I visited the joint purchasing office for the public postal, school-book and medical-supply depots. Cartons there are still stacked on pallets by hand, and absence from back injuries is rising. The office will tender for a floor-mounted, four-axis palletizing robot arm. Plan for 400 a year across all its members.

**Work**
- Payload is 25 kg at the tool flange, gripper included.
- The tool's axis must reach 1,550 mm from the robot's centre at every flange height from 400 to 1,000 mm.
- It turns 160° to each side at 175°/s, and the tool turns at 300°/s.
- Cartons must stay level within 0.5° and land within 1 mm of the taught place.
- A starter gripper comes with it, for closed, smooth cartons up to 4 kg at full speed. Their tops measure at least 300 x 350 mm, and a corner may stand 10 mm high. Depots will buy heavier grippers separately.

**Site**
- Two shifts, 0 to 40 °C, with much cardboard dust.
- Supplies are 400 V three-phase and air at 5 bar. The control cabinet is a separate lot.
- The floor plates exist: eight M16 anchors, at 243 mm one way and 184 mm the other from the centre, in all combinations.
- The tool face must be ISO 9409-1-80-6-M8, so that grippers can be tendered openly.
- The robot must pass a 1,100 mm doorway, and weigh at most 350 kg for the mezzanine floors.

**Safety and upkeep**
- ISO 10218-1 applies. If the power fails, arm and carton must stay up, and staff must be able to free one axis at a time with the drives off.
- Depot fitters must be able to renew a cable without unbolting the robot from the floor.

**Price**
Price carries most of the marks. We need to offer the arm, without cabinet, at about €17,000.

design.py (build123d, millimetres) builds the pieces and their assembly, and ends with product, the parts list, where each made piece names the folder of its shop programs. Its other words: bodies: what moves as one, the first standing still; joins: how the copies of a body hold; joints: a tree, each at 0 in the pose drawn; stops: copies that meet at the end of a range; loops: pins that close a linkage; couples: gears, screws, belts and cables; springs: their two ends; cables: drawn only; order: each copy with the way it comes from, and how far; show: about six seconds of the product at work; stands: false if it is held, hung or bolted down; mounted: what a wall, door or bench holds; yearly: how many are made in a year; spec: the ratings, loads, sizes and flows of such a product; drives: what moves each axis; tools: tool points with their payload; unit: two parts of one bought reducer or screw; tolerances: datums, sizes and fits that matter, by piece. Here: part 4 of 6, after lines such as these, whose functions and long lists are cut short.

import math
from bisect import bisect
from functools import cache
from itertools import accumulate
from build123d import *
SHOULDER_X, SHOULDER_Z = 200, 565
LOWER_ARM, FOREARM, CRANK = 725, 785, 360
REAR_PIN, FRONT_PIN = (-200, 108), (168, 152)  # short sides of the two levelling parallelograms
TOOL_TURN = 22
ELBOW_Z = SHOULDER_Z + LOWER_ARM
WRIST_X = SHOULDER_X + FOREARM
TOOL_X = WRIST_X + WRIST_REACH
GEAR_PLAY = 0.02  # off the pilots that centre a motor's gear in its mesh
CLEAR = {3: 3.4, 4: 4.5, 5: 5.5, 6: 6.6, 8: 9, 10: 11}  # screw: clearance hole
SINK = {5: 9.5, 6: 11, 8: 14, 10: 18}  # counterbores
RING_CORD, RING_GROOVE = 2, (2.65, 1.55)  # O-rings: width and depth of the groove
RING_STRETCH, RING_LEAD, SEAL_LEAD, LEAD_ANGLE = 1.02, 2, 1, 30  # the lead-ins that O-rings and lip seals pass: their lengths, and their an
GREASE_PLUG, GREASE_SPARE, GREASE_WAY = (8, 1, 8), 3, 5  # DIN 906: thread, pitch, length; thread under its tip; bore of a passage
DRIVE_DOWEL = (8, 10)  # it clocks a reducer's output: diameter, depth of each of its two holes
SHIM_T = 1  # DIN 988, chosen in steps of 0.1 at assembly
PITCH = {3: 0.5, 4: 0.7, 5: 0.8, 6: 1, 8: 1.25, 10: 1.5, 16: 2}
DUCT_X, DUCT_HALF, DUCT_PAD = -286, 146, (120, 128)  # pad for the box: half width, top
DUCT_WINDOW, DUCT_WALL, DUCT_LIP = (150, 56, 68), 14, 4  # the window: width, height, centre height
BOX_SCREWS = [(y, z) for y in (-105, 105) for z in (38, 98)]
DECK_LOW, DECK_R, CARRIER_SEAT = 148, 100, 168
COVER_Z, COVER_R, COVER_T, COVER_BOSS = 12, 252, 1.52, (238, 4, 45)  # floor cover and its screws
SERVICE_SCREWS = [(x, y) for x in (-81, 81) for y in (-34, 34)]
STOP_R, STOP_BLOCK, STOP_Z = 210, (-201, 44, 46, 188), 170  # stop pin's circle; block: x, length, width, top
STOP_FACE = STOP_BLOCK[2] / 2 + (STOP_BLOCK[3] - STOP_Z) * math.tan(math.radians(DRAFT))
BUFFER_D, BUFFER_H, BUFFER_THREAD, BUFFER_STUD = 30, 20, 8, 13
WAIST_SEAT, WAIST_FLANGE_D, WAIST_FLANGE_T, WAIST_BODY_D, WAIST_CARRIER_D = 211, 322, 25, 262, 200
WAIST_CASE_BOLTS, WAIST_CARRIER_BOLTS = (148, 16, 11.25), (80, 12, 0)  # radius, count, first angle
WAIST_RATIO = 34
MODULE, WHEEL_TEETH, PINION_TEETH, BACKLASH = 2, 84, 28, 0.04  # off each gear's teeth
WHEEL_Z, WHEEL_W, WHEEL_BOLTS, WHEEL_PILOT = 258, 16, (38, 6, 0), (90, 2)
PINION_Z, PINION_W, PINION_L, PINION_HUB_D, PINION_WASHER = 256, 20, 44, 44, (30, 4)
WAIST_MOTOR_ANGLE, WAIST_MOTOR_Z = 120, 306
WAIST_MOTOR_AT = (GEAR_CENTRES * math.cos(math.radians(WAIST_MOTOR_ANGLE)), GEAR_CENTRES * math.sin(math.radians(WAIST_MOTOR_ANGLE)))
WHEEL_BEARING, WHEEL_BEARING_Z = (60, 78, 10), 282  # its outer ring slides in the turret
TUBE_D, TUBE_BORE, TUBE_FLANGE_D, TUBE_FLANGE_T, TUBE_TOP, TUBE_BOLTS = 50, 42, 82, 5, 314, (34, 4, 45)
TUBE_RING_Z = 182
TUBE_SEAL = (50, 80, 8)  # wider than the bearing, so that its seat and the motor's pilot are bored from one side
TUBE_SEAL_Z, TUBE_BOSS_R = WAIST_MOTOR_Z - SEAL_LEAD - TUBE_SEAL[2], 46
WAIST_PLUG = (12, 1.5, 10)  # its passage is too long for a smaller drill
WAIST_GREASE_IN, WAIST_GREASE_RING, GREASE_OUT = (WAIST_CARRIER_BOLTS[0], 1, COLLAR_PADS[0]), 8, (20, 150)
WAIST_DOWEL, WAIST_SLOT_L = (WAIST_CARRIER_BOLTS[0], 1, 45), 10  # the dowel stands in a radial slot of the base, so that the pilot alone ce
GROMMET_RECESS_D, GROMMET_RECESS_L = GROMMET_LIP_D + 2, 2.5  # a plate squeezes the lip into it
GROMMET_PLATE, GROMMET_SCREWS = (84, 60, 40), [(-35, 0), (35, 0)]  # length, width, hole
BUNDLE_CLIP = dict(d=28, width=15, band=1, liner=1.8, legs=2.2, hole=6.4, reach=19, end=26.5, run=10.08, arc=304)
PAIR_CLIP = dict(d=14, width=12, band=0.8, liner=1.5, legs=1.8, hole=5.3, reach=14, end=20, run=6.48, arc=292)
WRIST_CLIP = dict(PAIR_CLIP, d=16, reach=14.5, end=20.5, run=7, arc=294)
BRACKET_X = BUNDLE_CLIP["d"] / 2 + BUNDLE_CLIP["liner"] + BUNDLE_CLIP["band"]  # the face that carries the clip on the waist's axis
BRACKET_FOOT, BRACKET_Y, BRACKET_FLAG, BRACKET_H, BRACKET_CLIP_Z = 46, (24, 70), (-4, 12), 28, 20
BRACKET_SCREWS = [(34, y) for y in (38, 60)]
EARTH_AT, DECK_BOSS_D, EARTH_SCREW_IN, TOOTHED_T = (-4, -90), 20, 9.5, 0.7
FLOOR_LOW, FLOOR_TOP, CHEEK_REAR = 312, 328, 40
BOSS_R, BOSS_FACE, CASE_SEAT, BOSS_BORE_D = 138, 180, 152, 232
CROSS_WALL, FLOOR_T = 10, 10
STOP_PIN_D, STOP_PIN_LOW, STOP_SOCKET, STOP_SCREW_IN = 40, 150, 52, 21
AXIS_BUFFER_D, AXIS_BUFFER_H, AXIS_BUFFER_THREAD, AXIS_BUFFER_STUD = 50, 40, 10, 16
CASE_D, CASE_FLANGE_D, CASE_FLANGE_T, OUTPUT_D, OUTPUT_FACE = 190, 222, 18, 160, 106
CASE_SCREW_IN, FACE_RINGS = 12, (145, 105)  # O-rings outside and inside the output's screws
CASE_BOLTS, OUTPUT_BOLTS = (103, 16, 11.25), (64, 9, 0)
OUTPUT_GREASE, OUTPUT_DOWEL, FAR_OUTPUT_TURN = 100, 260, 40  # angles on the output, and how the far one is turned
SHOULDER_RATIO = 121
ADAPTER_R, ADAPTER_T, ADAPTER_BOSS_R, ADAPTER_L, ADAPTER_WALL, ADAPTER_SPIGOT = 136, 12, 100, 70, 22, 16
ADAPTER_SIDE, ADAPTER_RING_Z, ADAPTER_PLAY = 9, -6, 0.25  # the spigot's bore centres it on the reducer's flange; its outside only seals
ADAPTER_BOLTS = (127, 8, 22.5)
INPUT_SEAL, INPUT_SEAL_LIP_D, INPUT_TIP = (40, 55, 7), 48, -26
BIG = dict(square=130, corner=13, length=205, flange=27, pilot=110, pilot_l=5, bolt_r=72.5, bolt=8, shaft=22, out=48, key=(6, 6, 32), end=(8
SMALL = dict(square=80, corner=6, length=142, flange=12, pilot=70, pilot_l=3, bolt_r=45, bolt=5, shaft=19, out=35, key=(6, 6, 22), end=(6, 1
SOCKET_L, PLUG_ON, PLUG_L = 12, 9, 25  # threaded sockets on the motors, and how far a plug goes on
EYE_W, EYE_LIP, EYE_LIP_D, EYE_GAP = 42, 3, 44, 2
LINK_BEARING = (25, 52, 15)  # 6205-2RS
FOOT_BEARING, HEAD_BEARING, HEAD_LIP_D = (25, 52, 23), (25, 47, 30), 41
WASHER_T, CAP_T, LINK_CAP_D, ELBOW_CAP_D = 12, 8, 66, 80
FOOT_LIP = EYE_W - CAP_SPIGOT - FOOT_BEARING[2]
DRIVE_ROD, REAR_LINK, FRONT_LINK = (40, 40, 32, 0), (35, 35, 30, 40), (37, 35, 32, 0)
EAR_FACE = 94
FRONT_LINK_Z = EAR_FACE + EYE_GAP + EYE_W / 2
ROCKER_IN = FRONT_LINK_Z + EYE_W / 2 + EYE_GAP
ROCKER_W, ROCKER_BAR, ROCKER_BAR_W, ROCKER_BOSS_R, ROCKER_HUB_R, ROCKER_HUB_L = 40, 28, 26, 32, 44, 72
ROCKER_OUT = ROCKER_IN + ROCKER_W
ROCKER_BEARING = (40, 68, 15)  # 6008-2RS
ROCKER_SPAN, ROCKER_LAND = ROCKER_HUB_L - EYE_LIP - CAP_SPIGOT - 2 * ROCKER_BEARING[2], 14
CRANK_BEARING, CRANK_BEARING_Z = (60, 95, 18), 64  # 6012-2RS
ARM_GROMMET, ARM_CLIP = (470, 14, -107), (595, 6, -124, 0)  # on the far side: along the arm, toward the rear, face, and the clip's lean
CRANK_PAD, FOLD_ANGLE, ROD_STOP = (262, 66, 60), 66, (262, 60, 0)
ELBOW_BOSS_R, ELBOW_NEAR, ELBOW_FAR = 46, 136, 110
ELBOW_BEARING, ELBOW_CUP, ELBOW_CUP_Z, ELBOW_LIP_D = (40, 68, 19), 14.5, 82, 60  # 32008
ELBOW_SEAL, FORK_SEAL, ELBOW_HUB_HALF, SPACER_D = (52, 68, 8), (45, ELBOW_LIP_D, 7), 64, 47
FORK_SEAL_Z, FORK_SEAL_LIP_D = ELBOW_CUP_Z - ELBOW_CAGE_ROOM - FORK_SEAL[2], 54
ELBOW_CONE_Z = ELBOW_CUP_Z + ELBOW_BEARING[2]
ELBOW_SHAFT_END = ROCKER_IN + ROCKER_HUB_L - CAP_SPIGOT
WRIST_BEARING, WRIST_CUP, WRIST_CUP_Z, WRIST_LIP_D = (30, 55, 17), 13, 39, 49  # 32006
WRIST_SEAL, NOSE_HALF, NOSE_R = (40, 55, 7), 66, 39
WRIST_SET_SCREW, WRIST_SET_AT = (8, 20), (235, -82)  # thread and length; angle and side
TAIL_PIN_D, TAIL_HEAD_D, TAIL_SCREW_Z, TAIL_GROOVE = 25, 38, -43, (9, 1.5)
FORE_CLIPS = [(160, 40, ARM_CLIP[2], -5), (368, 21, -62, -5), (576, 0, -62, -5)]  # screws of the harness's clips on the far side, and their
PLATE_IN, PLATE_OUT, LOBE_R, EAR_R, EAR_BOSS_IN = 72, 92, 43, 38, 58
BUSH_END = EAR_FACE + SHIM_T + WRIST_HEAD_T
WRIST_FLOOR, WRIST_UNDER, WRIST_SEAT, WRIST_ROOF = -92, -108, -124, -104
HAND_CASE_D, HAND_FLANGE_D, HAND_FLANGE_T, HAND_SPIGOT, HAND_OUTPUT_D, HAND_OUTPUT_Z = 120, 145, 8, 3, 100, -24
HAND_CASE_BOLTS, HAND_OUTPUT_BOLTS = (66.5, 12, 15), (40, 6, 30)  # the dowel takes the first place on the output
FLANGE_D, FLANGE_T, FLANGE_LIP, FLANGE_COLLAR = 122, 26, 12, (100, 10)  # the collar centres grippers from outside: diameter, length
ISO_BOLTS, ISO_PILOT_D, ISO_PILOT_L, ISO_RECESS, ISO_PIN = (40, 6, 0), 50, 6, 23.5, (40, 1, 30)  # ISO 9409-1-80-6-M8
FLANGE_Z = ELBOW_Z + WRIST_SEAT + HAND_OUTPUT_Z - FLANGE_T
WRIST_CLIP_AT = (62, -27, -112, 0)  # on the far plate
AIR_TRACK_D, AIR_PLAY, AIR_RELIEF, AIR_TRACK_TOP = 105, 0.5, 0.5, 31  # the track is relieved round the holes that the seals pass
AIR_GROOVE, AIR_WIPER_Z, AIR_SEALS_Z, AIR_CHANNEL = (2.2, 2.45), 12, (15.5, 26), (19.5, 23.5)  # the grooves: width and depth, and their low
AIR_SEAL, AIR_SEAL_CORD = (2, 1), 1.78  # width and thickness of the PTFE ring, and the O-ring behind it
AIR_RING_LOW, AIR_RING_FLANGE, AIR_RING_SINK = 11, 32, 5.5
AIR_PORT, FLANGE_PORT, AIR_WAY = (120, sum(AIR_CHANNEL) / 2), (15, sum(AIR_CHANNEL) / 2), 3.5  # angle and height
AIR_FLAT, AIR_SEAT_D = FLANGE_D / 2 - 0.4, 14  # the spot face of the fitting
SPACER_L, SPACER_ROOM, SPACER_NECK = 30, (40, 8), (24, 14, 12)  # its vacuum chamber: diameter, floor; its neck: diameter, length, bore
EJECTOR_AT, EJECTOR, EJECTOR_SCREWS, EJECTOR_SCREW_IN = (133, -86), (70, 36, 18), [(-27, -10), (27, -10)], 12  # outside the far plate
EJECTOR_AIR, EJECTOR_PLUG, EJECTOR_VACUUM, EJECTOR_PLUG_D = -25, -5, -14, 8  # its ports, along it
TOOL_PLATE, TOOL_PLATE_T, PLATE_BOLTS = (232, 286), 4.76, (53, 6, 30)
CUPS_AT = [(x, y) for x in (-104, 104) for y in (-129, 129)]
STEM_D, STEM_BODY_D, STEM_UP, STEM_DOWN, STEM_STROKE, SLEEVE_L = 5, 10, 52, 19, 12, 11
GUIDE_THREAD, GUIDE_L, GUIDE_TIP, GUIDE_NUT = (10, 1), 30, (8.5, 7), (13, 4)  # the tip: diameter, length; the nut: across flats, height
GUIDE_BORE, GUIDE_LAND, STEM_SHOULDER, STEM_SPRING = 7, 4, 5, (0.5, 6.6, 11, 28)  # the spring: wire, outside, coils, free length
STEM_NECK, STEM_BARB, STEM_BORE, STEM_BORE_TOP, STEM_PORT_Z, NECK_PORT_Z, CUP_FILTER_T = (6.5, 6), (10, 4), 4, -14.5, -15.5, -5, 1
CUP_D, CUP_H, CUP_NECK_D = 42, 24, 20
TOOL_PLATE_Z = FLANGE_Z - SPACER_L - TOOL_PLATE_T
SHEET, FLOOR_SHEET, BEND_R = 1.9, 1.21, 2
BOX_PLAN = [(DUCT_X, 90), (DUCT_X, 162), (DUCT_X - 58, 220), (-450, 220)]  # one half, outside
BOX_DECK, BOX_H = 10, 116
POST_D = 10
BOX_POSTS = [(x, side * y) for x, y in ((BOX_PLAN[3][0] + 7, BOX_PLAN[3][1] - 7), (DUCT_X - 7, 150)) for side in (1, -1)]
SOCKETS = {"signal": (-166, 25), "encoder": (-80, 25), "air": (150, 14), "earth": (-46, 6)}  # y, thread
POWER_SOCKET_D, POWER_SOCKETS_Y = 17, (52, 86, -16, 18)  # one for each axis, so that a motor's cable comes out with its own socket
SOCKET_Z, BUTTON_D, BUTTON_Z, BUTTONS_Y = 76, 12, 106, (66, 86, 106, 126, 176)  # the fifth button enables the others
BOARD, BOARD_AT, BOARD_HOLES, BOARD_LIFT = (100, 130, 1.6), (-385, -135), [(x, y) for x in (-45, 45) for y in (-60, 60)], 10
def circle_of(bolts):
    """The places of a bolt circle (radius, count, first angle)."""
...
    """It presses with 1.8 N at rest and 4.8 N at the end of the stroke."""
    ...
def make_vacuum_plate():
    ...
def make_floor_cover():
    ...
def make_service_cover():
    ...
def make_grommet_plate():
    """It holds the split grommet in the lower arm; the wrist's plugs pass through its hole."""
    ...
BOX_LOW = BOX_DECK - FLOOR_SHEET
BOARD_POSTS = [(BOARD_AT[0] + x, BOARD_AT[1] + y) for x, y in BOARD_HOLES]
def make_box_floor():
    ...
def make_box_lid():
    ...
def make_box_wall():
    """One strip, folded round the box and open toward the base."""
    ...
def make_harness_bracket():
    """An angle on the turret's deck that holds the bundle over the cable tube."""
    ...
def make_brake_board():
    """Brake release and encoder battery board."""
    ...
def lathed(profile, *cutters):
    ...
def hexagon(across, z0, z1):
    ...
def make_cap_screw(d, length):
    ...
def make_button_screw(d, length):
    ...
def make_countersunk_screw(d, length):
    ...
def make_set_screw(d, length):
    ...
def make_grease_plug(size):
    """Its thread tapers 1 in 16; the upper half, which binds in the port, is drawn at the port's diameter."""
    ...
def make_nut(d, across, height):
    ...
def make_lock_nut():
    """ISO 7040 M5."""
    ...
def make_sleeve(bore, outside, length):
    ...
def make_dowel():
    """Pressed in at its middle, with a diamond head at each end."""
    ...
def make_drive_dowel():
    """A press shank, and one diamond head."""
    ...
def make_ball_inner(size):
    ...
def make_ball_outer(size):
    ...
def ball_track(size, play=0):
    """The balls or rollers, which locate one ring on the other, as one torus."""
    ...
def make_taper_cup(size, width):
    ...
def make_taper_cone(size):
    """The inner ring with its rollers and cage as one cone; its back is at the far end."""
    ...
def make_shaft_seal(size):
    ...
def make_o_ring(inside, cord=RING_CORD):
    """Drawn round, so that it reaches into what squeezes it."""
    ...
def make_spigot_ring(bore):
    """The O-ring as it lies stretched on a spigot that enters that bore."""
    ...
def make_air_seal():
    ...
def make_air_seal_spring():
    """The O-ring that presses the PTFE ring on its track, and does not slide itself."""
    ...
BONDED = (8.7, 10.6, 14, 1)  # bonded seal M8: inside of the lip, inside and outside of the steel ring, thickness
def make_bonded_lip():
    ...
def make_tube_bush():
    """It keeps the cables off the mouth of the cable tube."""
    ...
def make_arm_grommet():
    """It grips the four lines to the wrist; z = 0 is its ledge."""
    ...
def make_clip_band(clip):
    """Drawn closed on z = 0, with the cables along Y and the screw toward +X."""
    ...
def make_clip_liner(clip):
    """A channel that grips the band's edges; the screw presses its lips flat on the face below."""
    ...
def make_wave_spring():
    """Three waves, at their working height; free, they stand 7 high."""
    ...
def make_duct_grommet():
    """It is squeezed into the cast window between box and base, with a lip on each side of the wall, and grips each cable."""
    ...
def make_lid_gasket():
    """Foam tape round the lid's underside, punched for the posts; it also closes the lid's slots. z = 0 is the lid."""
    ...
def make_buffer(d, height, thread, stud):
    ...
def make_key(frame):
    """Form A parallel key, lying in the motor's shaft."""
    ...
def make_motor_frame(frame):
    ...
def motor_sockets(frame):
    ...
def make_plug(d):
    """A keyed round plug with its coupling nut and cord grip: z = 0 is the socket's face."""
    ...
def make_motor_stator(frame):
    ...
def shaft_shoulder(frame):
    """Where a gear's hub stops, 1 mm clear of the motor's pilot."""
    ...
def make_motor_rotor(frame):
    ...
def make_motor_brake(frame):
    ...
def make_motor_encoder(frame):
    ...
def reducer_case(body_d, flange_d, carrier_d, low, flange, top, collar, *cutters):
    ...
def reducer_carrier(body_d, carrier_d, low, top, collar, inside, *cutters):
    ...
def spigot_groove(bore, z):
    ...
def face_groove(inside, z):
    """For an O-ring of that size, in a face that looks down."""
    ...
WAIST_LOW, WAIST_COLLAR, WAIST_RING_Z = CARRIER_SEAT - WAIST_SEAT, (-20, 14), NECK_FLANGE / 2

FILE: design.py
def make_waist_case():
    return reducer_case(WAIST_BODY_D, WAIST_FLANGE_D, WAIST_CARRIER_D, -35, (-WAIST_FLANGE_T, 0), 28, WAIST_COLLAR,
                        bores(CLEAR[10], -30, 1, circle_of(WAIST_CASE_BOLTS)), spigot_groove(WAIST_BODY_D, WAIST_RING_Z))


def make_waist_carrier():
    inside = [(38.05, 26), (38.05, -0.05), (TUBE_D / 2, -0.05), (TUBE_D / 2, WAIST_LOW, 1)]
    return reducer_carrier(WAIST_BODY_D, WAIST_CARRIER_D, WAIST_LOW, 26, WAIST_COLLAR, inside,
                           bores(10, WAIST_LOW - 1, WAIST_LOW + 24, circle_of(WAIST_CARRIER_BOLTS)),
                           bores(DRIVE_DOWEL[0], WAIST_LOW - 1, WAIST_LOW + DRIVE_DOWEL[1], circle_of(WAIST_DOWEL)),
                           bores(GREASE_WAY, WAIST_LOW - 1, 30, circle_of(WAIST_GREASE_IN)))


INPUT_TOP, INPUT_FLANGE_T = WHEEL_Z + WHEEL_PILOT[1] - WAIST_SEAT, 14


def make_waist_input():
    top, under, r = INPUT_TOP, INPUT_TOP - INPUT_FLANGE_T, pilot(WHEEL_PILOT[0]) / 2
    return lathed([(TUBE_D / 2 + 2, 0), (38, 0), (38, under), (r, under), (r, top, 0.3), (TUBE_D / 2 + 2, top)],
                  bores(5, under + 1, top + 1, circle_of(WHEEL_BOLTS)))


SHOULDER_LOW, SHOULDER_COLLAR, OUTPUT_HEADS, CASE_RING_Z = OUTPUT_FACE - CASE_SEAT, (-24, 6), 4, -10
MOTOR_FACE = BOSS_FACE + ADAPTER_L


def make_shoulder_case():
    return reducer_case(CASE_D, CASE_FLANGE_D - GEAR_PLAY, OUTPUT_D, -34, (0, CASE_FLANGE_T), CASE_FLANGE_T, SHOULDER_COLLAR,
                        bores(CLEAR[8], -1, 20, circle_of(CASE_BOLTS)), spigot_groove(CASE_D, CASE_RING_Z))


def make_shoulder_output():
    floor = INPUT_TIP - 12  # room for the head of the input gear's screw
    screws = circle_of(OUTPUT_BOLTS)
    return reducer_carrier(CASE_D, OUTPUT_D, SHOULDER_LOW, 18, SHOULDER_COLLAR, [(12.05, 18, 1), (12.05, floor), (0, floor), (0, SHOULDER_LOW)],
                           bores(CLEAR[10], -50, 20, screws), bores(SINK[10], OUTPUT_HEADS, 20, screws),
                           bores(DRIVE_DOWEL[0], -50, SHOULDER_LOW + DRIVE_DOWEL[1], circle_of(output_place(OUTPUT_DOWEL))),
                           bores(GREASE_WAY, -50, 20, circle_of(output_place(OUTPUT_GREASE))), *[face_groove(size, SHOULDER_LOW) for size in FACE_RINGS])


def input_gear(frame, motor_z, tip, outside):
    """Only the motor carries it: keyed, and drawn against the shaft's shoulder by a screw from its tip. outside: its profile, from the tip up."""
    top, floor, hole = motor_z - shaft_shoulder(frame), motor_z - frame["out"] - 2, CLEAR[frame["end"][0]] / 2
    return lathed([(hole, tip), *outside, (outside[-1][0], top, 1), (frame["shaft"] / 2, top, 0.5), (frame["shaft"] / 2, floor), (hole, floor)],
                  keyway(frame, floor, top + 1))


def make_shoulder_input():
    return input_gear(BIG, MOTOR_FACE - CASE_SEAT, INPUT_TIP, [(12, INPUT_TIP, 1), (12, 24), (INPUT_SEAL[0] / 2, 38)])


HAND_COLLAR, HAND_TOP, HAND_INPUT_TIP = (-6, 10), 17, -9


def make_hand_case():
    return reducer_case(HAND_CASE_D, HAND_FLANGE_D, HAND_OUTPUT_D, -HAND_FLANGE_T - HAND_SPIGOT, (-HAND_FLANGE_T, 0), HAND_TOP, HAND_COLLAR,
                        bores(CLEAR[5], -20, 1, circle_of(HAND_CASE_BOLTS)))


def make_hand_output():
    floor = HAND_INPUT_TIP - 10
    inside = [(16.05, HAND_TOP - 1, 1), (16.05, floor), (0, floor), (0, HAND_OUTPUT_Z)]
    return reducer_carrier(HAND_CASE_D, HAND_OUTPUT_D, HAND_OUTPUT_Z, HAND_TOP - 1, HAND_COLLAR, inside, bores(8, -30, HAND_OUTPUT_Z + 16, FLANGE_SCREWS),
                           bores(DOWEL[0], -30, HAND_OUTPUT_Z + DOWEL_HOLE_L, circle_of(ISO_PIN)))


def make_hand_input():
    return input_gear(SMALL, WRIST_FLOOR - WRIST_SEAT, HAND_INPUT_TIP, [(16, HAND_INPUT_TIP, 1)])


def make_suction_cup():
    """It snaps over the stem's barb; z = 0 is its top."""
    neck, floor = CUP_NECK_D / 2, STEM_END + STEM_DOWN - CUP_FILTER_T
    return lathed([(STEM_NECK[0] / 2, 0), (neck, 0, 1), (neck, -12), (CUP_D / 2, 1.5 - CUP_H), (CUP_D / 2, -CUP_H), (CUP_D / 2 - 1.5, -CUP_H), (neck - 3, -15),
                   (2, -15), (2, floor), (STEM_BARB[0] / 2, floor), (STEM_BARB[0] / 2, -STEM_NECK[1]), (STEM_NECK[0] / 2, -STEM_NECK[1])])


def make_barb():
    return lathed([(0.8, -3), (1.5, -3), (1.5, 0), (2.5, 0), (2.5, 2), (1.3, 2), (1.3, 4), (1.6, 4), (1.2, 7), (0.8, 7)])


def ejector_port(x, way):
    """A port in the ejector's top (1) or underside (-1)."""
    return Plane((x, way * EJECTOR[1] / 2, -EJECTOR[2] / 2), z_dir=(0, way, 0))


def make_ejector():
    """Venturi, valves and vacuum switch in one block, which breathes out through the silencer at its rear; z = 0 is its seat."""
    length, height, thick = EJECTOR
    rear = Plane((-length / 2, 0, -thick / 2), z_dir=(-1, 0, 0))
    with BuildPart() as part:
        extrude(block_face(-length / 2, length / 2, -height / 2, height / 2, 2), -thick)
        add(cut(bores(12, -1, 16, at=rear), bores(EJECTOR_PLUG_D, -1, SOCKET_L, at=ejector_port(EJECTOR_PLUG, 1))))
        add(bores(CLEAR[4], 1, -thick - 1, EJECTOR_SCREWS), mode=Mode.SUBTRACT)
        for x, way in ((EJECTOR_AIR, 1), (EJECTOR_VACUUM, -1)):
            add(cut(bores(6, 1, -12, at=ejector_port(x, way)), bores(3, 0, -height / 2 - 2, at=ejector_port(x, way))), mode=Mode.SUBTRACT)
        add(bores(6, 17, -length / 2 - EJECTOR_VACUUM - 3, at=rear), mode=Mode.SUBTRACT)
    return part.part


FITTING_H = 19


def make_vacuum_fitting():
    """Body and release collar are drawn as one."""
    with BuildPart() as part:
        revolve(half_section([(0, -4), (2.5, -4, 0.5), (2.5, 0), (5.9, 0), (5.9, 16.5, 0.6), (5, 16.5), (5, FITTING_H, 0.3), (0, FITTING_H)]), Axis.Z)
        add(hexagon(12, 0, 4))
        add(cut(bores(2.5, -5, 3), bores(6.2, 2, FITTING_H + 1)), mode=Mode.SUBTRACT)
    return part.part


def make_release_button():
    """Flush, so that no knock frees a brake; z = 0 is the panel's outer face. Body and button are drawn as one."""
    r = BUTTON_D / 2
    with BuildPart() as part:
        revolve(half_section([(0, -18), (r - 1, -18), (r - 1, -12), (r, -12), (r, 0), (r + 1, 0), (r + 1, 1.5, 0.8), (4.5, 1.5), (4.5, 1.8), (0, 1.8)]), Axis.Z)
        add([prism(block_face(x - 0.25, x + 0.25, -1.1, 1.1), -18, -23, 0) for x in (-2.5, 2.5)])
    return part.part


def make_socket(d):
    """A round panel socket: z = 0 is the panel's outer face, and the thread points to -z."""
    return lathed([(0, -14), (d / 2, -14, 0.8), (d / 2, 0), (d / 2 + 4, 0), (d / 2 + 4, 4), (d / 2, 4), (d / 2, 22, 0.8), (d / 2 - 2.5, 22), (d / 2 - 2.5, 8),
                   (0, 8)] if d > 20 else
                  [(3, -14), (d / 2, -14, 0.8), (d / 2, 0), (d / 2 + 3, 0), (d / 2 + 3, 5), (d / 2 - 1, 5), (d / 2 - 1, 14, 0.8), (3, 14)])


def make_power_socket():
    """It is put through the panel from inside, with its cable on; z = 0 is the panel's outer face."""
    r = POWER_SOCKET_D / 2
    return lathed([(0, -14), (r, -14, 0.8), (r, -SHEET - 3), (r + 2.5, -SHEET - 3), (r + 2.5, -SHEET), (r, -SHEET), (r, 16, 0.8), (r - 2, 16), (r - 2, 4), (0, 4)])


def make_post():
    return lathed([(0, 12), (2.5, 12), (2.5, 0), (POST_D / 2, 0), (POST_D / 2, BOX_H), (2.5, BOX_H), (2.5, BOX_H - 12), (0, BOX_H - 12)])


# ================================================================ places
def side(x, z, angle=0):
    """A side view's origin in the robot's middle plane."""
    return Pos(x, 0, z) * Rot(90, 0, 0) * Rot(0, 0, angle)


def up(z):
    return Pos(0, 0, z)


def down(z):
    return Pos(0, 0, z) * Rot(180, 0, 0)


def around(place, points, piece):
    return [place * Pos(x, y) * piece for x, y in points]


def socket_place(motor, frame, k):
    """The face of a motor's power (0) or signal (1) socket."""
    return motor * radial(180, motor_sockets(frame)[k][0]).location * up(frame["square"] / 2 + SOCKET_L)


ON_TURRET, ON_SHOULDER, ON_ARM, ON_ELBOW, ON_WRIST = side(0, 0), side(*SHOULDER), side(*SHOULDER, 90), side(SHOULDER_X, ELBOW_Z), side(WRIST_X, ELBOW_Z)
SHOULDERS = [ON_SHOULDER * down(0), ON_SHOULDER]  # axis 2 on the far side, axis 3 on the near side
OUTPUTS = [SHOULDERS[0] * Rot(0, 0, FAR_OUTPUT_TURN), SHOULDERS[1]]
ADAPTERS = [SHOULDERS[0] * Rot(0, 0, 180) * up(BOSS_FACE), SHOULDERS[1] * up(BOSS_FACE)]  # each with its grease outlet up
ROD_FOOT, ROD_HEAD = (SHOULDER_X - CRANK, SHOULDER_Z), (SHOULDER_X - CRANK, ELBOW_Z)
REAR_HEAD = (LUG[0], LUG[1] + LOWER_ARM)
FRONT_TAIL, FRONT_HEAD = (SHOULDER_X + FRONT_PIN[0], ELBOW_Z + FRONT_PIN[1]), (WRIST_X + FRONT_PIN[0], ELBOW_Z + FRONT_PIN[1])
# The overhung pivots, four of the levelling links and the drive rod's foot: z = 0 is the eye's face toward the piece that carries the pin.
LINK_PIVOTS = [side(*LUG) * up(ROCKER_OUT + EYE_GAP), side(*REAR_HEAD) * up(ROCKER_OUT + EYE_GAP), side(*FRONT_TAIL) * down(ROCKER_IN - EYE_GAP),
               side(*FRONT_HEAD) * up(EAR_FACE + EYE_GAP)]
FOOT_PIVOT, TAIL_PIVOT = side(*ROD_FOOT) * down(EYE_W / 2), side(*ROD_HEAD) * down(EYE_W / 2)
PIVOTS = LINK_PIVOTS + [FOOT_PIVOT]
LINK_BEARINGS = [pivot * up(EYE_LIP + k * LINK_BEARING[2]) for pivot in LINK_PIVOTS for k in (0, 1)]
ROCKER_BEARINGS = [ON_ELBOW * up(ROCKER_IN + EYE_LIP + k * (ROCKER_BEARING[2] + ROCKER_SPAN)) for k in (0, 1)]
ELBOW_BEARINGS = [ON_ELBOW * up(ELBOW_CUP_Z), ON_ELBOW * down(-ELBOW_CUP_Z)]
WRIST_BEARINGS = [ON_WRIST * up(WRIST_CUP_Z), ON_WRIST * down(-WRIST_CUP_Z)]
SHAFT_ENDS = [ON_ELBOW * down(-ELBOW_CONE_Z), ON_ELBOW * up(ELBOW_SHAFT_END), ON_WRIST * down(-BUSH_END)]
WAIST_MOTOR = Pos(*WAIST_MOTOR_AT) * down(WAIST_MOTOR_Z)
PINION_TURN = Rot(0, 0, WAIST_MOTOR_ANGLE + 180 + 180 / PINION_TEETH)  # a gap toward the wheel
WAIST_ROTOR = Pos(*WAIST_MOTOR_AT) * PINION_TURN * down(WAIST_MOTOR_Z)
PINION = Pos(*WAIST_MOTOR_AT, PINION_Z) * PINION_TURN
SHOULDER_MOTORS = [place * down(MOTOR_FACE) for place in SHOULDERS]
INPUT_SCREW_SEATS = [place * down(CASE_SEAT + INPUT_TIP) for place in SHOULDERS]
HAND_TURN = Rot(0, 0, -90)  # the motor's sockets look to the far side
HAND_SEAT, HAND_MOTOR = Pos(TOOL_X, 0, ELBOW_Z + WRIST_SEAT), Pos(TOOL_X, 0) * HAND_TURN * down(ELBOW_Z + WRIST_FLOOR)
ON_AIR_RING, ON_TOOL = Pos(TOOL_X, 0, FLANGE_Z), Pos(TOOL_X, 0) * Rot(0, 0, TOOL_TURN)
VACUUM_FITTING, ON_EJECTOR = ON_AIR_RING * radial(*AIR_PORT, AIR_FLAT).location, ON_WRIST * Pos(*EJECTOR_AT, -PLATE_OUT)
EJECTOR_SOCKET = ON_EJECTOR * ejector_port(EJECTOR_PLUG, 1).location * up(SOCKET_L)
STEMS = [ON_TOOL * Pos(x, y, TOOL_PLATE_Z) * Rot(0, 0, angle + 180) for (x, y), angle in zip(CUPS_AT, CUP_ANGLES)]
BARBS = [place * radial(0, STEM_PORT_Z, STEM_BODY_D / 2).location for place in STEMS] + [ON_TOOL * up(FLANGE_Z - SPACER_L) * port.location for port in NECK_PORTS]
BUFFERS = [seat.location for seat in STOP_SEATS]
AXIS_BUFFERS = [*(ON_TURRET * seat.location for seat in BUFFER_SEATS), ON_SHOULDER * FOLD_SEAT.location, ON_ARM * Pos(*ROD_STOP) * Rot(-90, 0, 0)]
DRIVE_DOWELS = [Rot(0, 0, WAIST_DOWEL[2]) * Pos(WAIST_DOWEL[0], 0) * down(CARRIER_SEAT + DRIVE_DOWEL[1]),
                *(place * Rot(0, 0, OUTPUT_DOWEL) * Pos(OUTPUT_BOLTS[0], 0) * down(OUTPUT_FACE + DRIVE_DOWEL[1]) for place in OUTPUTS)]
PANEL = {name: Plane((BOX_PLAN[3][0], y, SOCKET_Z), z_dir=(-1, 0, 0)).location for name, (y, d) in SOCKETS.items()}
POWER_SOCKETS = [Plane((BOX_PLAN[3][0], y, SOCKET_Z), z_dir=(-1, 0, 0)).location for y in POWER_SOCKETS_Y]
BUTTONS = [Plane((BOX_PLAN[3][0], y, BUTTON_Z), z_dir=(-1, 0, 0)).location for y in BUTTONS_Y]
BOX_FLOOR_SEATS = [Pos(x, y) * down(BOX_LOW) for x, y in BOX_POSTS]
BOX_LID_SEATS = [Pos(x, y, BOX_DECK + BOX_H + SHEET) for x, y in BOX_POSTS]
BOX_WALL_SEATS = [Plane((DUCT_X - SHEET, y, z), z_dir=(-1, 0, 0)).location for y, z in BOX_SCREWS]
# the outlets of axes 2, 3 and 1, the inlets of axes 2 and 3, and that of the wrist's pivot
GREASE_PORTS = [*(place * ADAPTER_PORT.location for place in ADAPTERS), ON_TURRET * DECK_PORT.location,
                ON_ARM * ARM_INLET.location, ON_SHOULDER * CRANK_INLET.location, ON_ELBOW * NOSE_INLET.location]
MOTOR_SCREW_SEATS = [place * down(-BIG["flange"]) * Pos(x, y) for place in SHOULDER_MOTORS for x, y in motor_bolts(BIG)]

WRIST_CLIP_SEAT, ARM_CLIPS = ON_WRIST * clip_seat(WRIST_CLIP_AT), [ON_ARM * clip_seat(ARM_CLIP), *(ON_ELBOW * clip_seat(place) for place in FORE_CLIPS)]
PAIR_CLIPS = [ON_TURRET * seat.location for seat in CLIP_SEATS]
ON_BRACKET = up(WAIST_MOTOR_Z) * Rot(0, 0, 180)
BUNDLE_SEAT = ON_BRACKET * Plane((BRACKET_X, BUNDLE_CLIP["reach"], BRACKET_CLIP_Z), x_dir=(0, 1, 0), z_dir=(-1, 0, 0)).location
GROMMET_SEAT = ON_ARM * Pos(*ARM_GROMMET) * down(0)
AIR_SEALS = [ON_AIR_RING * up(z + AIR_GROOVE[0] / 2) for z in AIR_SEALS_Z]
OUTPUT_SCREW_SEATS = [place * up(CASE_SEAT + OUTPUT_HEADS) * Pos(x, y) for place in SHOULDERS for x, y in circle_of(OUTPUT_BOLTS)]
ADAPTER_SCREW_SEATS = [place * up(BOSS_FACE + ADAPTER_T - ADAPTER_SINK) * Pos(x, y) for place in SHOULDERS for x, y in circle_of(ADAPTER_BOLTS)]
SQUEEZE = RING_CORD - RING_GROOVE[1]
LUGS_T = 1.6  # two ring lugs lie between the earth nuts; they are not drawn
TAIL_SCREW = ON_ELBOW * Pos(-CRANK, 0, TAIL_SCREW_Z) * Rot(-90, 0, 0)
WRIST_SCREW = ON_WRIST * radial(*WRIST_SET_AT, pilot(WRIST_SEAL[0]) / 2 + WRIST_SET_SCREW[1]).location

if __name__ == "__main__":
    screw, button, sunk = make_cap_screw, make_button_screw, make_countersunk_screw
    base, turret, lower_arm, forearm = make_base(), make_turret(), make_lower_arm(), make_forearm()
    big_frame, big_rotor, big_key = make_motor_frame(BIG), make_motor_rotor(BIG), make_key(BIG)
    stator, brake, encoder = make_motor_stator(BIG), make_motor_brake(BIG), make_motor_encoder(BIG)
    link_cap, nut, toothed = make_link_cap(), make_nut(6, 10, 5.2), make_sleeve(5.3, 10, TOOTHED_T)
    assembly = Compound(children=[
        Location() * base,  # Base-1
        up(COVER_Z - COVER_T) * make_floor_cover(),  # Floor cover-1
        *around(down(COVER_Z - COVER_T), circle_of(COVER_BOSS), button(5, 10)),  # Cover screw
        *[place * make_buffer(BUFFER_D, BUFFER_H, BUFFER_THREAD, BUFFER_STUD) for place in BUFFERS],  # Stop buffer
        *[place * make_buffer(AXIS_BUFFER_D, AXIS_BUFFER_H, AXIS_BUFFER_THREAD, AXIS_BUFFER_STUD) for place in AXIS_BUFFERS],  # Axis buffer
        SERVICE_FACE.location * make_service_cover(),  # Service cover-1
        *around(SERVICE_FACE.location * up(COVER_T), SERVICE_SCREWS, button(5, 10)),  # Service cover screw
        # connector box
        up(BOX_DECK) * make_box_wall(),  # Box wall-1
        up(BOX_LOW) * make_box_floor(),  # Box floor-1
        up(BOX_DECK + BOX_H) * make_box_lid(),  # Box lid-1
        up(BOX_DECK + BOX_H) * make_lid_gasket(),  # Lid gasket-1
        *around(up(BOX_DECK), BOX_POSTS, make_post()),  # Box post
        *[place * toothed for place in BOX_FLOOR_SEATS + BOX_WALL_SEATS + BOX_LID_SEATS],  # Box lock washer
        *[place * up(TOOTHED_T) * button(5, 10) for place in BOX_FLOOR_SEATS],  # Box floor screw
        *[place * up(TOOTHED_T) * button(5, 10) for place in BOX_LID_SEATS],  # Box lid screw
        *[place * up(TOOTHED_T) * screw(5, 12) for place in BOX_WALL_SEATS],  # Box wall screw
        *[place * make_release_button() for place in BUTTONS],  # Release button
        *[place * down(-SHEET) * make_nut(BUTTON_D, 14, 3) for place in BUTTONS],  # Release button nut
        *[place * make_power_socket() for place in POWER_SOCKETS],  # Power socket
        *[place * make_nut(POWER_SOCKET_D, 20, 4) for place in POWER_SOCKETS],  # Power socket nut
        PANEL["encoder"] * make_socket(SOCKETS["encoder"][1]),  # Encoder socket-1
        PANEL["signal"] * make_socket(SOCKETS["signal"][1]),  # Signal socket-1
        *[PANEL[name] * down(-SHEET) * make_nut(SOCKETS[name][1], 30, 5) for name in ("signal", "encoder")],  # Signal socket nut
        PANEL["air"] * make_socket(SOCKETS["air"][1]),  # Air inlet-1
        PANEL["air"] * down(-SHEET) * make_nut(SOCKETS["air"][1], 17, 4),  # Air inlet nut-1
        PANEL["earth"] * screw(6, 16),  # Earth screw-1
        PANEL["earth"] * down(-SHEET) * make_sleeve(6.4, 11, TOOTHED_T),  # Earth lock washer-1
        *[PANEL["earth"] * down(-SHEET - TOOTHED_T - k * (5.2 + LUGS_T)) * nut for k in (0, 1)],  # Earth nut
        Pos(DUCT_X, 0, DUCT_WINDOW[2]) * ACROSS.location * make_duct_grommet(),  # Duct grommet-1
        *around(up(BOX_DECK), BOARD_POSTS, make_nut(3, 5.5, BOARD_LIFT)),  # Board post
        Pos(*BOARD_AT, BOX_DECK + BOARD_LIFT) * make_brake_board(),  # Brake board-1
        *[Pos(x, y) * down(BOX_LOW) * button(3, 6) for x, y in BOARD_POSTS],  # Board post screw
        *around(up(BOX_DECK + BOARD_LIFT + BOARD[2]), BOARD_POSTS, button(3, 6)),  # Board screw
        # axis 1
        up(WAIST_SEAT) * make_waist_case(),  # Waist reducer case-1
        up(WAIST_SEAT) * make_waist_carrier(),  # Waist reducer carrier-1
        up(WAIST_SEAT) * make_waist_input(),  # Waist reducer centre gear-1
        up(WAIST_SEAT + WAIST_RING_Z) * make_spigot_ring(WAIST_BODY_D),  # Waist case O ring-1
        Pos(*circle_of(WAIST_GREASE_IN)[0], CARRIER_SEAT - RING_CORD / 2 + SQUEEZE) * make_o_ring(WAIST_GREASE_RING),  # Grease O ring-1
        COLLAR_PORT.location * up(-0.5) * make_grease_plug(WAIST_PLUG),  # Waist grease plug-1
        *[place * make_drive_dowel() for place in DRIVE_DOWELS],  # Drive dowel
        *around(down(DECK_LOW), circle_of(WAIST_CARRIER_BOLTS), screw(10, 40)),  # Waist carrier screw
        *around(down(WAIST_SEAT - WAIST_FLANGE_T), circle_of(WAIST_CASE_BOLTS), screw(10, 45)),  # Waist case screw
        up(WHEEL_Z) * make_waist_wheel(),  # Waist wheel-1
        *around(up(WHEEL_Z + WHEEL_W), circle_of(WHEEL_BOLTS), screw(5, 25)),  # Wheel screw
        up(WHEEL_BEARING_Z) * (make_ball_inner(WHEEL_BEARING) + ball_track(WHEEL_BEARING)),  # Wheel bearing inner ring-1
        up(WHEEL_BEARING_Z) * (make_ball_outer(WHEEL_BEARING) - ball_track(WHEEL_BEARING, 0.03)),  # Wheel bearing outer ring-1
        up(DECK_LOW) * make_cable_tube(),  # Cable tube-1
        *[place * make_tube_bush() for place in (up(DECK_LOW - TUBE_FLANGE_T), down(TUBE_TOP))],  # Tube bush
        up(TUBE_RING_Z) * make_spigot_ring(TUBE_D),  # Tube O ring-1
        *around(down(DECK_LOW - TUBE_FLANGE_T), circle_of(TUBE_BOLTS), screw(5, 16)),  # Tube screw
        down(TUBE_SEAL_Z + TUBE_SEAL[2]) * make_shaft_seal(TUBE_SEAL),  # Tube seal-1
        ON_TURRET * turret,  # Turret-1
        Pos(*EARTH_AT, WAIST_MOTOR_Z) * toothed,  # Turret earth lock washer-1
        Pos(*EARTH_AT, WAIST_MOTOR_Z + TOOTHED_T) * button(5, 10),  # Turret earth screw-1
        Pos(STOP_R, 0, STOP_PIN_LOW) * make_stop_pin(),  # Stop pin-1
        Pos(STOP_R, 0, FLOOR_LOW + FLOOR_T) * screw(10, 35),  # Stop pin screw, thread lock-1
        WAIST_MOTOR * up(RING_CORD / 2 - SQUEEZE) * make_o_ring(BIG["pilot"]),  # Waist motor O ring-1
        WAIST_MOTOR * big_frame,  # Waist motor frame-1
        WAIST_MOTOR * stator,  # Waist motor stator-1
        WAIST_MOTOR * brake,  # Waist motor brake-1
        WAIST_MOTOR * encoder,  # Waist motor encoder-1
        WAIST_ROTOR * big_rotor,  # Waist motor rotor-1
        *[place * big_key for place in [WAIST_ROTOR] + SHOULDER_MOTORS],  # Motor key
        PINION * make_waist_pinion(),  # Waist pinion-1
        PINION * down(0) * make_pinion_washer(),  # Pinion washer-1
        PINION * down(-PINION_WASHER[1]) * screw(8, 20),  # Pinion screw, thread lock-1
        *around(up(WAIST_MOTOR_Z + BIG["flange"]), WAIST_MOTOR_BOLTS, screw(8, 40)),  # Waist motor screw
        # axes 2 and 3
        *[place * up(CASE_SEAT) * make_shoulder_case() for place in SHOULDERS],  # Shoulder reducer case
        *[place * up(CASE_SEAT) * make_shoulder_output() for place in OUTPUTS],  # Shoulder reducer output
        *[place * up(CASE_SEAT) * make_shoulder_input() for place in SHOULDERS],  # Shoulder reducer input gear
        *[place * up(CASE_SEAT + CASE_RING_Z) * make_spigot_ring(CASE_D) for place in SHOULDERS],  # Shoulder case O ring
        *[place * up(OUTPUT_FACE + RING_CORD / 2 - SQUEEZE) * make_o_ring(FACE_RINGS[0]) for place in SHOULDERS],  # Outer face O ring
        *[place * up(OUTPUT_FACE + RING_CORD / 2 - SQUEEZE) * make_o_ring(FACE_RINGS[1]) for place in SHOULDERS],  # Inner face O ring
        *[copy for place in SHOULDERS for copy in around(place * up(CASE_SEAT + CASE_FLANGE_T), circle_of(CASE_BOLTS), screw(8, 30))],  # Shoulder case screw
        *[place * screw(10, 80) for place in OUTPUT_SCREW_SEATS],  # Shoulder output screw
        *[place * make_motor_adapter() for place in ADAPTERS],  # Motor adapter
        *[place * up(BOSS_FACE + ADAPTER_RING_Z) * make_spigot_ring(BOSS_BORE_D) for place in SHOULDERS],  # Adapter O ring
        *[place * down(BOSS_FACE + INPUT_SEAL_Z + INPUT_SEAL[2]) * make_shaft_seal(INPUT_SEAL) for place in SHOULDERS],  # Input seal
        *[place * up(-0.5) * make_grease_plug(GREASE_PLUG) for place in GREASE_PORTS],  # Grease plug
        *[place * screw(6, 14) for place in ADAPTER_SCREW_SEATS],  # Adapter screw
        *[place * make_sleeve(*BONDED[1:]) for place in INPUT_SCREW_SEATS],  # Bonded seal ring
        *[place * make_bonded_lip() for place in INPUT_SCREW_SEATS],  # Bonded seal lip
        *[place * up(BONDED[3]) * screw(8, 90) for place in INPUT_SCREW_SEATS],  # Input gear screw, thread lock
        *[place * screw(8, 40) for place in MOTOR_SCREW_SEATS],  # Shoulder motor screw
        *[place * big_frame for place in SHOULDER_MOTORS],  # Shoulder motor frame
        *[place * stator for place in SHOULDER_MOTORS],  # Shoulder motor stator
        *[place * brake for place in SHOULDER_MOTORS],  # Shoulder motor brake
        *[place * encoder for place in SHOULDER_MOTORS],  # Shoulder motor encoder
        *[place * big_rotor for place in SHOULDER_MOTORS],  # Shoulder motor rotor
        ON_ARM * lower_arm,  # Lower arm-1
        ON_SHOULDER * make_crank(),  # Crank-1
        ON_SHOULDER * up(CRANK_BEARING_Z) * make_ball_inner(CRANK_BEARING),  # Crank bearing inner ring-1
        ON_SHOULDER * up(CRANK_BEARING_Z) * make_ball_outer(CRANK_BEARING),  # Crank bearing outer ring-1
        ON_SHOULDER * up(CRANK_BEARING_Z + CRANK_BEARING[2]) * make_wave_spring(),  # Wave spring-1
        # links and their pivots
        side(*ROD_FOOT, 90) * make_drive_rod(),  # Drive rod-1
        side(*LUG, 90) * up(ROCKER_OUT + EYE_GAP + EYE_W / 2) * make_rear_link(),  # Rear link-1
        side(*FRONT_TAIL) * up(FRONT_LINK_Z) * make_front_link(),  # Front link-1
        *[place * make_link_pin() for place in LINK_PIVOTS],  # Link pin
        FOOT_PIVOT * make_crank_pin(),  # Crank pin-1
        FOOT_PIVOT * up(FOOT_LIP) * (make_ball_inner(FOOT_BEARING) + ball_track(FOOT_BEARING)),  # Rod foot bearing inner ring-1
        FOOT_PIVOT * up(FOOT_LIP) * (make_ball_outer(FOOT_BEARING) - ball_track(FOOT_BEARING, 0.03)),  # Rod foot bearing outer ring-1
        TAIL_PIVOT * up(EYE_LIP) * (make_ball_inner(HEAD_BEARING) + ball_track(HEAD_BEARING)),  # Rod head bearing inner ring-1
        TAIL_PIVOT * up(EYE_LIP) * (make_ball_outer(HEAD_BEARING) - ball_track(HEAD_BEARING, 0.03)),  # Rod head bearing outer ring-1
        *[place * make_ball_inner(LINK_BEARING) for place in LINK_BEARINGS],  # Link bearing inner ring
        *[place * make_ball_outer(LINK_BEARING) for place in LINK_BEARINGS],  # Link bearing outer ring
        *[place * up(PIN_END) * make_pin_washer() for place in PIVOTS],  # Pin washer
        *[place * up(PIN_END + WASHER_T) * sunk(10, 80) for place in PIVOTS],  # Pin screw, thread lock
        *[PIVOTS[k] * up(EYE_W) * link_cap for k in (4, 2, 3)],  # Orange link cap
        *[PIVOTS[k] * up(EYE_W) * link_cap for k in (0, 1)],  # White link cap
        TAIL_PIVOT * up(PIN_END) * make_rod_eye_ring(),  # Rod eye ring-1
        side(*ROD_HEAD) * make_tail_pin(),  # Tail pin-1
        TAIL_PIVOT * down(EYE_LIP - TAIL_FLOAT) * make_near_tail_spacer(),  # Near tail spacer-1
        TAIL_SCREW * up(TAIL_NECK_R + 20) * make_set_screw(8, 20),  # Tail set screw, thread lock-1
        # elbow
        ON_ELBOW * forearm,  # Forearm-1
        ON_ELBOW * make_elbow_shaft(),  # Elbow shaft-1
        *[place * down(0) * make_elbow_spacer() for place in ELBOW_BEARINGS],  # Elbow spacer
        *[place * up(FORK_SEAL_Z - ELBOW_CUP_Z) * make_shaft_seal(FORK_SEAL) for place in ELBOW_BEARINGS],  # Fork seal
        *[place * make_taper_cup(ELBOW_BEARING, ELBOW_CUP) for place in ELBOW_BEARINGS],  # Elbow bearing cup
        *[place * make_taper_cone(ELBOW_BEARING) for place in ELBOW_BEARINGS],  # Elbow bearing cone
        ON_ELBOW * down(ELBOW_NEAR) * make_shaft_seal(ELBOW_SEAL),  # Elbow seal-1
        ON_ELBOW * up(ROCKER_IN + ROCKER_W / 2) * make_rocker(),  # Rocker-1
        *[place * make_ball_inner(ROCKER_BEARING) for place in ROCKER_BEARINGS],  # Rocker bearing inner ring
        *[place * make_ball_outer(ROCKER_BEARING) for place in ROCKER_BEARINGS],  # Rocker bearing outer ring
        ROCKER_BEARINGS[0] * up(ROCKER_BEARING[2]) * make_rocker_inner_spacer(),  # Rocker inner spacer-1
        ROCKER_BEARINGS[0] * up(ROCKER_BEARING[2]) * make_rocker_outer_spacer(),  # Rocker outer spacer-1
        *[place * make_shaft_washer() for place in SHAFT_ENDS],  # Shaft washer
        *[place * up(WASHER_T) * sunk(10, 30) for place in SHAFT_ENDS],  # Shaft screw, thread lock
        *[place * make_elbow_cap() for place in (ON_ELBOW * down(-ELBOW_FAR), ON_ELBOW * up(ROCKER_IN + ROCKER_HUB_L))],  # Elbow cap
        # wrist and axis 4
        ON_WRIST * make_wrist_bracket(),  # Wrist bracket-1
        ON_WRIST * make_wrist_shaft(),  # Wrist shaft-1
        ON_WRIST * up(-WRIST_CUP_Z) * make_wrist_spacer(),  # Wrist spacer-1
        ON_WRIST * down(-EAR_FACE) * make_sleeve(40, 50, SHIM_T),  # Large shim-1
        ON_WRIST * make_wrist_bush(),  # Wrist bush-1
        WRIST_SCREW * make_set_screw(*WRIST_SET_SCREW),  # Wrist set screw, thread lock-1
        *[place * make_taper_cup(WRIST_BEARING, WRIST_CUP) for place in WRIST_BEARINGS],  # Wrist bearing cup
        *[place * make_taper_cone(WRIST_BEARING) for place in WRIST_BEARINGS],  # Wrist bearing cone
        *[place * down(NOSE_HALF - WRIST_CUP_Z) * make_shaft_seal(WRIST_SEAL) for place in WRIST_BEARINGS],  # Wrist seal
        HAND_SEAT * make_hand_case(),  # Wrist reducer case-1
        HAND_SEAT * Rot(0, 0, TOOL_TURN) * make_hand_output(),  # Wrist reducer output-1
        HAND_SEAT * HAND_TURN * make_hand_input(),  # Wrist reducer input gear-1
        HAND_SEAT * down(HAND_INPUT_TIP) * screw(6, 20),  # Wrist gear screw, thread lock-1
        ON_AIR_RING * make_air_ring(),  # Air ring-1
        *around(ON_AIR_RING * down(AIR_RING_FLANGE + AIR_RING_SINK), circle_of(HAND_CASE_BOLTS), screw(5, 25)),  # Wrist case screw
        *[place * up(-AIR_SEAL[0] / 2) * make_air_seal() for place in AIR_SEALS],  # Rotary seal ring
        *[place * make_air_seal_spring() for place in AIR_SEALS],  # Rotary seal energiser
        ON_AIR_RING * up(AIR_WIPER_Z) * make_sleeve(AIR_TRACK_D - 0.5, 2 * AIR_ROOT_R, AIR_GROOVE[0]),  # Felt wiper-1
        HAND_MOTOR * make_motor_frame(SMALL),  # Wrist motor frame-1
        HAND_MOTOR * make_motor_stator(SMALL),  # Wrist motor stator-1
        HAND_MOTOR * make_motor_brake(SMALL),  # Wrist motor brake-1
        HAND_MOTOR * make_motor_encoder(SMALL),  # Wrist motor encoder-1
        HAND_MOTOR * make_motor_rotor(SMALL),  # Wrist motor rotor-1
        HAND_MOTOR * make_key(SMALL),  # Wrist motor key-1
        *around(HAND_MOTOR * down(-SMALL["flange"]), motor_bolts(SMALL), screw(5, 20)),  # Wrist motor screw
        ON_TOOL * up(FLANGE_Z) * make_tool_flange(),  # Tool flange-1
        *[ON_TOOL * Pos(x, y) * down(FLANGE_Z + FLANGE_SINK) * screw(8, 20) for x, y in FLANGE_SCREWS],  # Flange screw
        # clips, grommets and plugs of the harness
        ON_BRACKET * make_harness_bracket(),  # Harness bracket-1
        *around(ON_BRACKET * up(SHEET), BRACKET_SCREWS, button(5, 10)),  # Bracket screw
        BUNDLE_SEAT * Pos(-BUNDLE_CLIP["reach"], 0) * make_clip_band(BUNDLE_CLIP),  # Bundle clip band-1
        BUNDLE_SEAT * Pos(-BUNDLE_CLIP["reach"], 0) * make_clip_liner(BUNDLE_CLIP),  # Bundle clip liner-1
        BUNDLE_SEAT * down(-SHEET) * button(6, 10),  # Bundle clip screw, thread lock-1
        BUNDLE_SEAT * up(BUNDLE_CLIP["legs"]) * Rot(0, 0, 30) * nut,  # Bundle clip nut-1
        *[place * Pos(-PAIR_CLIP["reach"], 0) * make_clip_band(PAIR_CLIP) for place in PAIR_CLIPS],  # Pair clip band
        *[place * Pos(-PAIR_CLIP["reach"], 0) * make_clip_liner(PAIR_CLIP) for place in PAIR_CLIPS],  # Pair clip liner
        *[place * up(PAIR_CLIP["legs"]) * screw(5, 10) for place in PAIR_CLIPS],  # Pair clip screw
        GROMMET_SEAT * up(-GROMMET_RECESS_L) * make_arm_grommet(),  # Arm grommet-1
        GROMMET_SEAT * make_grommet_plate(),  # Grommet plate-1
        *around(GROMMET_SEAT * up(SHEET), GROMMET_SCREWS, screw(5, 12)),  # Grommet screw
        *[place * Pos(-WRIST_CLIP["reach"], 0) * make_clip_band(WRIST_CLIP) for place in ARM_CLIPS],  # Arm clip band
        *[place * Pos(-WRIST_CLIP["reach"], 0) * make_clip_liner(WRIST_CLIP) for place in ARM_CLIPS],  # Arm clip liner
        *[place * up(WRIST_CLIP["legs"]) * screw(5, 10) for place in ARM_CLIPS],  # Arm clip screw
        WRIST_CLIP_SEAT * Pos(-WRIST_CLIP["reach"], 0) * make_clip_band(WRIST_CLIP),  # Wrist clip band-1

        WRIST_CLIP_SEAT * Pos(-WRIST_CLIP["reach"], 0) * make_clip_liner(WRIST_CLIP),  # Wrist clip liner-1
        WRIST_CLIP_SEAT * up(WRIST_CLIP["legs"]) * screw(5, 10),  # Wrist clip screw-1
        *[socket_place(place, BIG, 0) * make_plug(BIG["plugs"][0]) for place in [WAIST_MOTOR] + SHOULDER_MOTORS],  # Motor power plug
        *[socket_place(place, BIG, 1) * make_plug(BIG["plugs"][1]) for place in [WAIST_MOTOR] + SHOULDER_MOTORS],  # Motor signal plug
        socket_place(HAND_MOTOR, SMALL, 0) * make_plug(SMALL["plugs"][0]),  # Wrist power plug-1
        socket_place(HAND_MOTOR, SMALL, 1) * make_plug(SMALL["plugs"][1]),  # Wrist signal plug-1
        EJECTOR_SOCKET * make_plug(EJECTOR_PLUG_D),  # Ejector plug-1
        # vacuum tool
        ON_EJECTOR * make_ejector(),  # Vacuum ejector-1
        *[ON_EJECTOR * Pos(x, y) * down(-EJECTOR[2]) * screw(4, 30) for x, y in EJECTOR_SCREWS],  # Ejector screw
        VACUUM_FITTING * make_vacuum_fitting(),  # Vacuum fitting-1
        ON_TOOL * up(FLANGE_Z + RING_CORD / 2 - SQUEEZE) * make_o_ring(ISO_PILOT_D),  # Tool O ring-1
        ON_TOOL * Rot(0, 0, ISO_PIN[2]) * Pos(ISO_PIN[0], 0, FLANGE_Z + (FLANGE_T - DOWEL[1]) / 2) * make_dowel(),  # Tool dowel-1
        ON_TOOL * up(FLANGE_Z - SPACER_L) * make_tool_spacer(),  # Tool spacer-1
        *around(ON_TOOL * down(FLANGE_Z - SPACER_L + SPACER_SINK), circle_of(ISO_BOLTS), screw(8, 30)),  # Tool screw
        ON_TOOL * up(TOOL_PLATE_Z) * make_vacuum_plate(),  # Vacuum plate-1
        *around(ON_TOOL * down(TOOL_PLATE_Z), circle_of(PLATE_BOLTS), sunk(5, 16)),  # Plate screw
        *[place * make_cup_stem() for place in STEMS],  # Cup stem
        *[place * make_stem_guide() for place in STEMS],  # Stem guide
        *[place * up(STEM_SHOULDER) * make_stem_spring() for place in STEMS],  # Stem spring
        *[place * up(TOOL_PLATE_T) * make_sleeve(10.2, 12, SLEEVE_L) for place in STEMS],  # Stem sleeve
        *[place * up(TOOL_PLATE_T + SLEEVE_L) * make_nut(GUIDE_THREAD[0], *GUIDE_NUT) for place in STEMS],  # Stem nut
        *[place * up(GUIDE_L) * make_lock_nut() for place in STEMS],  # Stem lock nut
        # only the rim of each filter is drawn
        *[place * down(STEM_END) * make_sleeve(STEM_BORE + 2, STEM_BARB[0], CUP_FILTER_T) for place in STEMS],  # Cup filter
        *[place * up(-STEM_DOWN) * make_suction_cup() for place in STEMS],  # Suction cup
        *[place * make_barb() for place in BARBS],  # Hose barb
    ])


# ================================================================ product
WHITE, ORANGE, BLACK = "#f2f2f4 paint", "#e8560a paint", "#141414 paint"
IRON, DUCTILE, ALU_CAST, ALU, BRASS = "cast iron", "ductile iron", "aluminium A356", "aluminium 6061-T6", "brass C360"
MILD, STEEL, ALLOY, STAINLESS = "mild steel S235", "steel C45", "alloy steel 42CrMo4", "stainless steel 303"
SHEET_STEEL, SHEET_ALU = "steel DC01", "aluminium 5052-H32"
PAYLOAD = 25
BIG_TORQUE, BIG_PEAK, SMALL_TORQUE, SMALL_PEAK, EFFICIENCY = 7.7, 22, 2.39, 7.1, 0.82  # N m
WAIST_STOP = round(180 - math.degrees(math.asin((STOP_FACE + BUFFER_H + STOP_PIN_D / 2) / STOP_R)), 1)
REACH_STOP = round(math.degrees(math.acos((ROD_STOP[1] + AXIS_BUFFER_H + DRIVE_ROD[1] / 2) / CRANK)), 1)
WAIST_TOTAL = WAIST_RATIO * WHEEL_TEETH / PINION_TEETH


def made(name, material, finish, **more):
    return {name: {"folder": name.lower().replace(" ", "_"), "material": material, "finish": finish, **more}}


def bought(name, what, material, finish, grams, **more):
    return {name: {"bought": what, "material": material, "finish": finish, "grams": grams, **more}}


def threads(d, z0, z1, places=((0, 0),), male=False, pitch=None):
    return [{"male": male, "d": d, "pitch": pitch or PITCH[d], "from": [x, y, z0], "to": [x, y, z1]} for x, y in places]


def motor(name, what, grams, frame):
    face, (thread, depth) = -frame["square"] / 2 - SOCKET_L, frame["end"]
    sockets = [{"male": True, "d": d, "pitch": 1, "from": [face, 0, z], "to": [face + SOCKET_L - 1, 0, z]} for z, d in motor_sockets(frame)]
    more = {"frame": {"threads": sockets}, "rotor": {"threads": threads(thread, frame["out"], frame["out"] - depth)}}
    looks = {"frame": ("aluminium", BLACK), "stator": ("electrical steel and copper", "copper"), "rotor": ("steel with magnets", "bright steel"),
             "brake": ("steel", "grey steel"), "encoder": ("plastic", "dark green plastic")}
    return {f"{name} {part}": {"bought": what, "material": material, "finish": finish, "grams": g, **more.get(part, {})}
            for (part, (material, finish)), g in zip(looks.items(), grams)}


def bearing(name, what, grams, rings=("inner ring", "outer ring")):
    return {f"{name} {part}": {"bought": what, "material": "bearing steel 100Cr6", "finish": "ground steel", "grams": g} for part, g in zip(rings, grams)}


def plug(name, d, what, grams):
    return bought(name, f"circular plug M{d}, keyed, with cord grip, {what}", "zinc", "nickel", grams, threads=threads(d, 0, -PLUG_ON, pitch=1))


def taper_plug(name, size, grams):
    d, pitch, length = size
    return bought(name, f"taper screw plug DIN906 M{d}x{pitch}, steel, hexagon socket {d // 2}", MILD, "blackened steel", grams,
                  threads=[{**threads(d, 0, -length, male=True, pitch=pitch)[0], "taper": "1:16"}])


def seal(name, size, grams):
    return bought(name, "rotary shaft seal {} x {} x {}, type A, nbr".format(*size), "rubber NBR", "black rubber", grams)


def o_ring(name, inside):
    return {name: {"bought": f"ORING {inside}x{RING_CORD}", "material": "rubber NBR"}}


def spigot_ring(name, bore):
    """It is stretched into its groove, so that it stays there while the spigot goes in."""
    inside = round((bore - 2 * RING_GROOVE[1]) / RING_STRETCH)
    return bought(name, f"O-ring {inside} x {RING_CORD}, nitrile, 70 Shore A", "rubber NBR", "black rubber", round(0.012 * inside, 1))


def p_clip(name, clip, grams):
    what = f"P-clip {clip['d']} mm, band {clip['width']} wide, rubber-lined steel, M{int(clip['hole'])}"
    return {**bought(f"{name} band", what, "zinc steel", "zinc steel", grams[0]),
            **bought(f"{name} liner", what, "rubber", "black rubber", grams[1], flexible=True)}


def n(name, *numbers):
    """Copies by number: n("Pin", 4) is the first four, n("Pin", 3, 4) the third to the fourth."""
    first, last = numbers if len(numbers) == 2 else (1, numbers[0])
    return [f"{name}-{k}" for k in range(first, last + 1)]


def one(*names, k=1):
    return [f"{name}-{k}" for name in names]


def motor_case(name, k=1):
    return one(*(f"{name} {part}" for part in ("frame", "stator", "brake", "encoder")), k=k)


def pin_side(k):
    """What turns with the k-th pin of the levelling links."""
    return one("Link pin", "Pin washer", PIN_SCREW, k=k) + n("Link bearing inner ring", 2 * k - 1, 2 * k)


def eye_side(k):
    return n("Link bearing outer ring", 2 * k - 1, 2 * k)


BIG_MOTOR = ("AC servo motor 130 frame, 2 kW, 7.7 N m rated, 22 N m peak, 3000 rpm (rated at 2500), 400 V, "
             "with shaft seal, thermal protector, 24 V brake 10 N m and 17 bit multi-turn absolute encoder")
SMALL_MOTOR = ("AC servo motor 80 frame, 750 W, 2.39 N m rated, 7.1 N m peak, 3000 rpm, "
               "with shaft seal, thermal protector, 24 V brake 2.5 N m and 17 bit multi-turn absolute encoder")
# Lifting while swinging, with the payload at full reach, tilts the waist with up to 3050 N m.
WAIST_REDUCER = f"hollow cycloidal reducer size 120, {WAIST_RATIO} to 1, 1176 N m rated, 2940 N m peak, angular contact main bearings for 3920 N m"
SHOULDER_REDUCER = f"cycloidal reducer size 80, {SHOULDER_RATIO} to 1, 784 N m rated, 1960 N m peak, angular contact main bearings for 2150 N m"
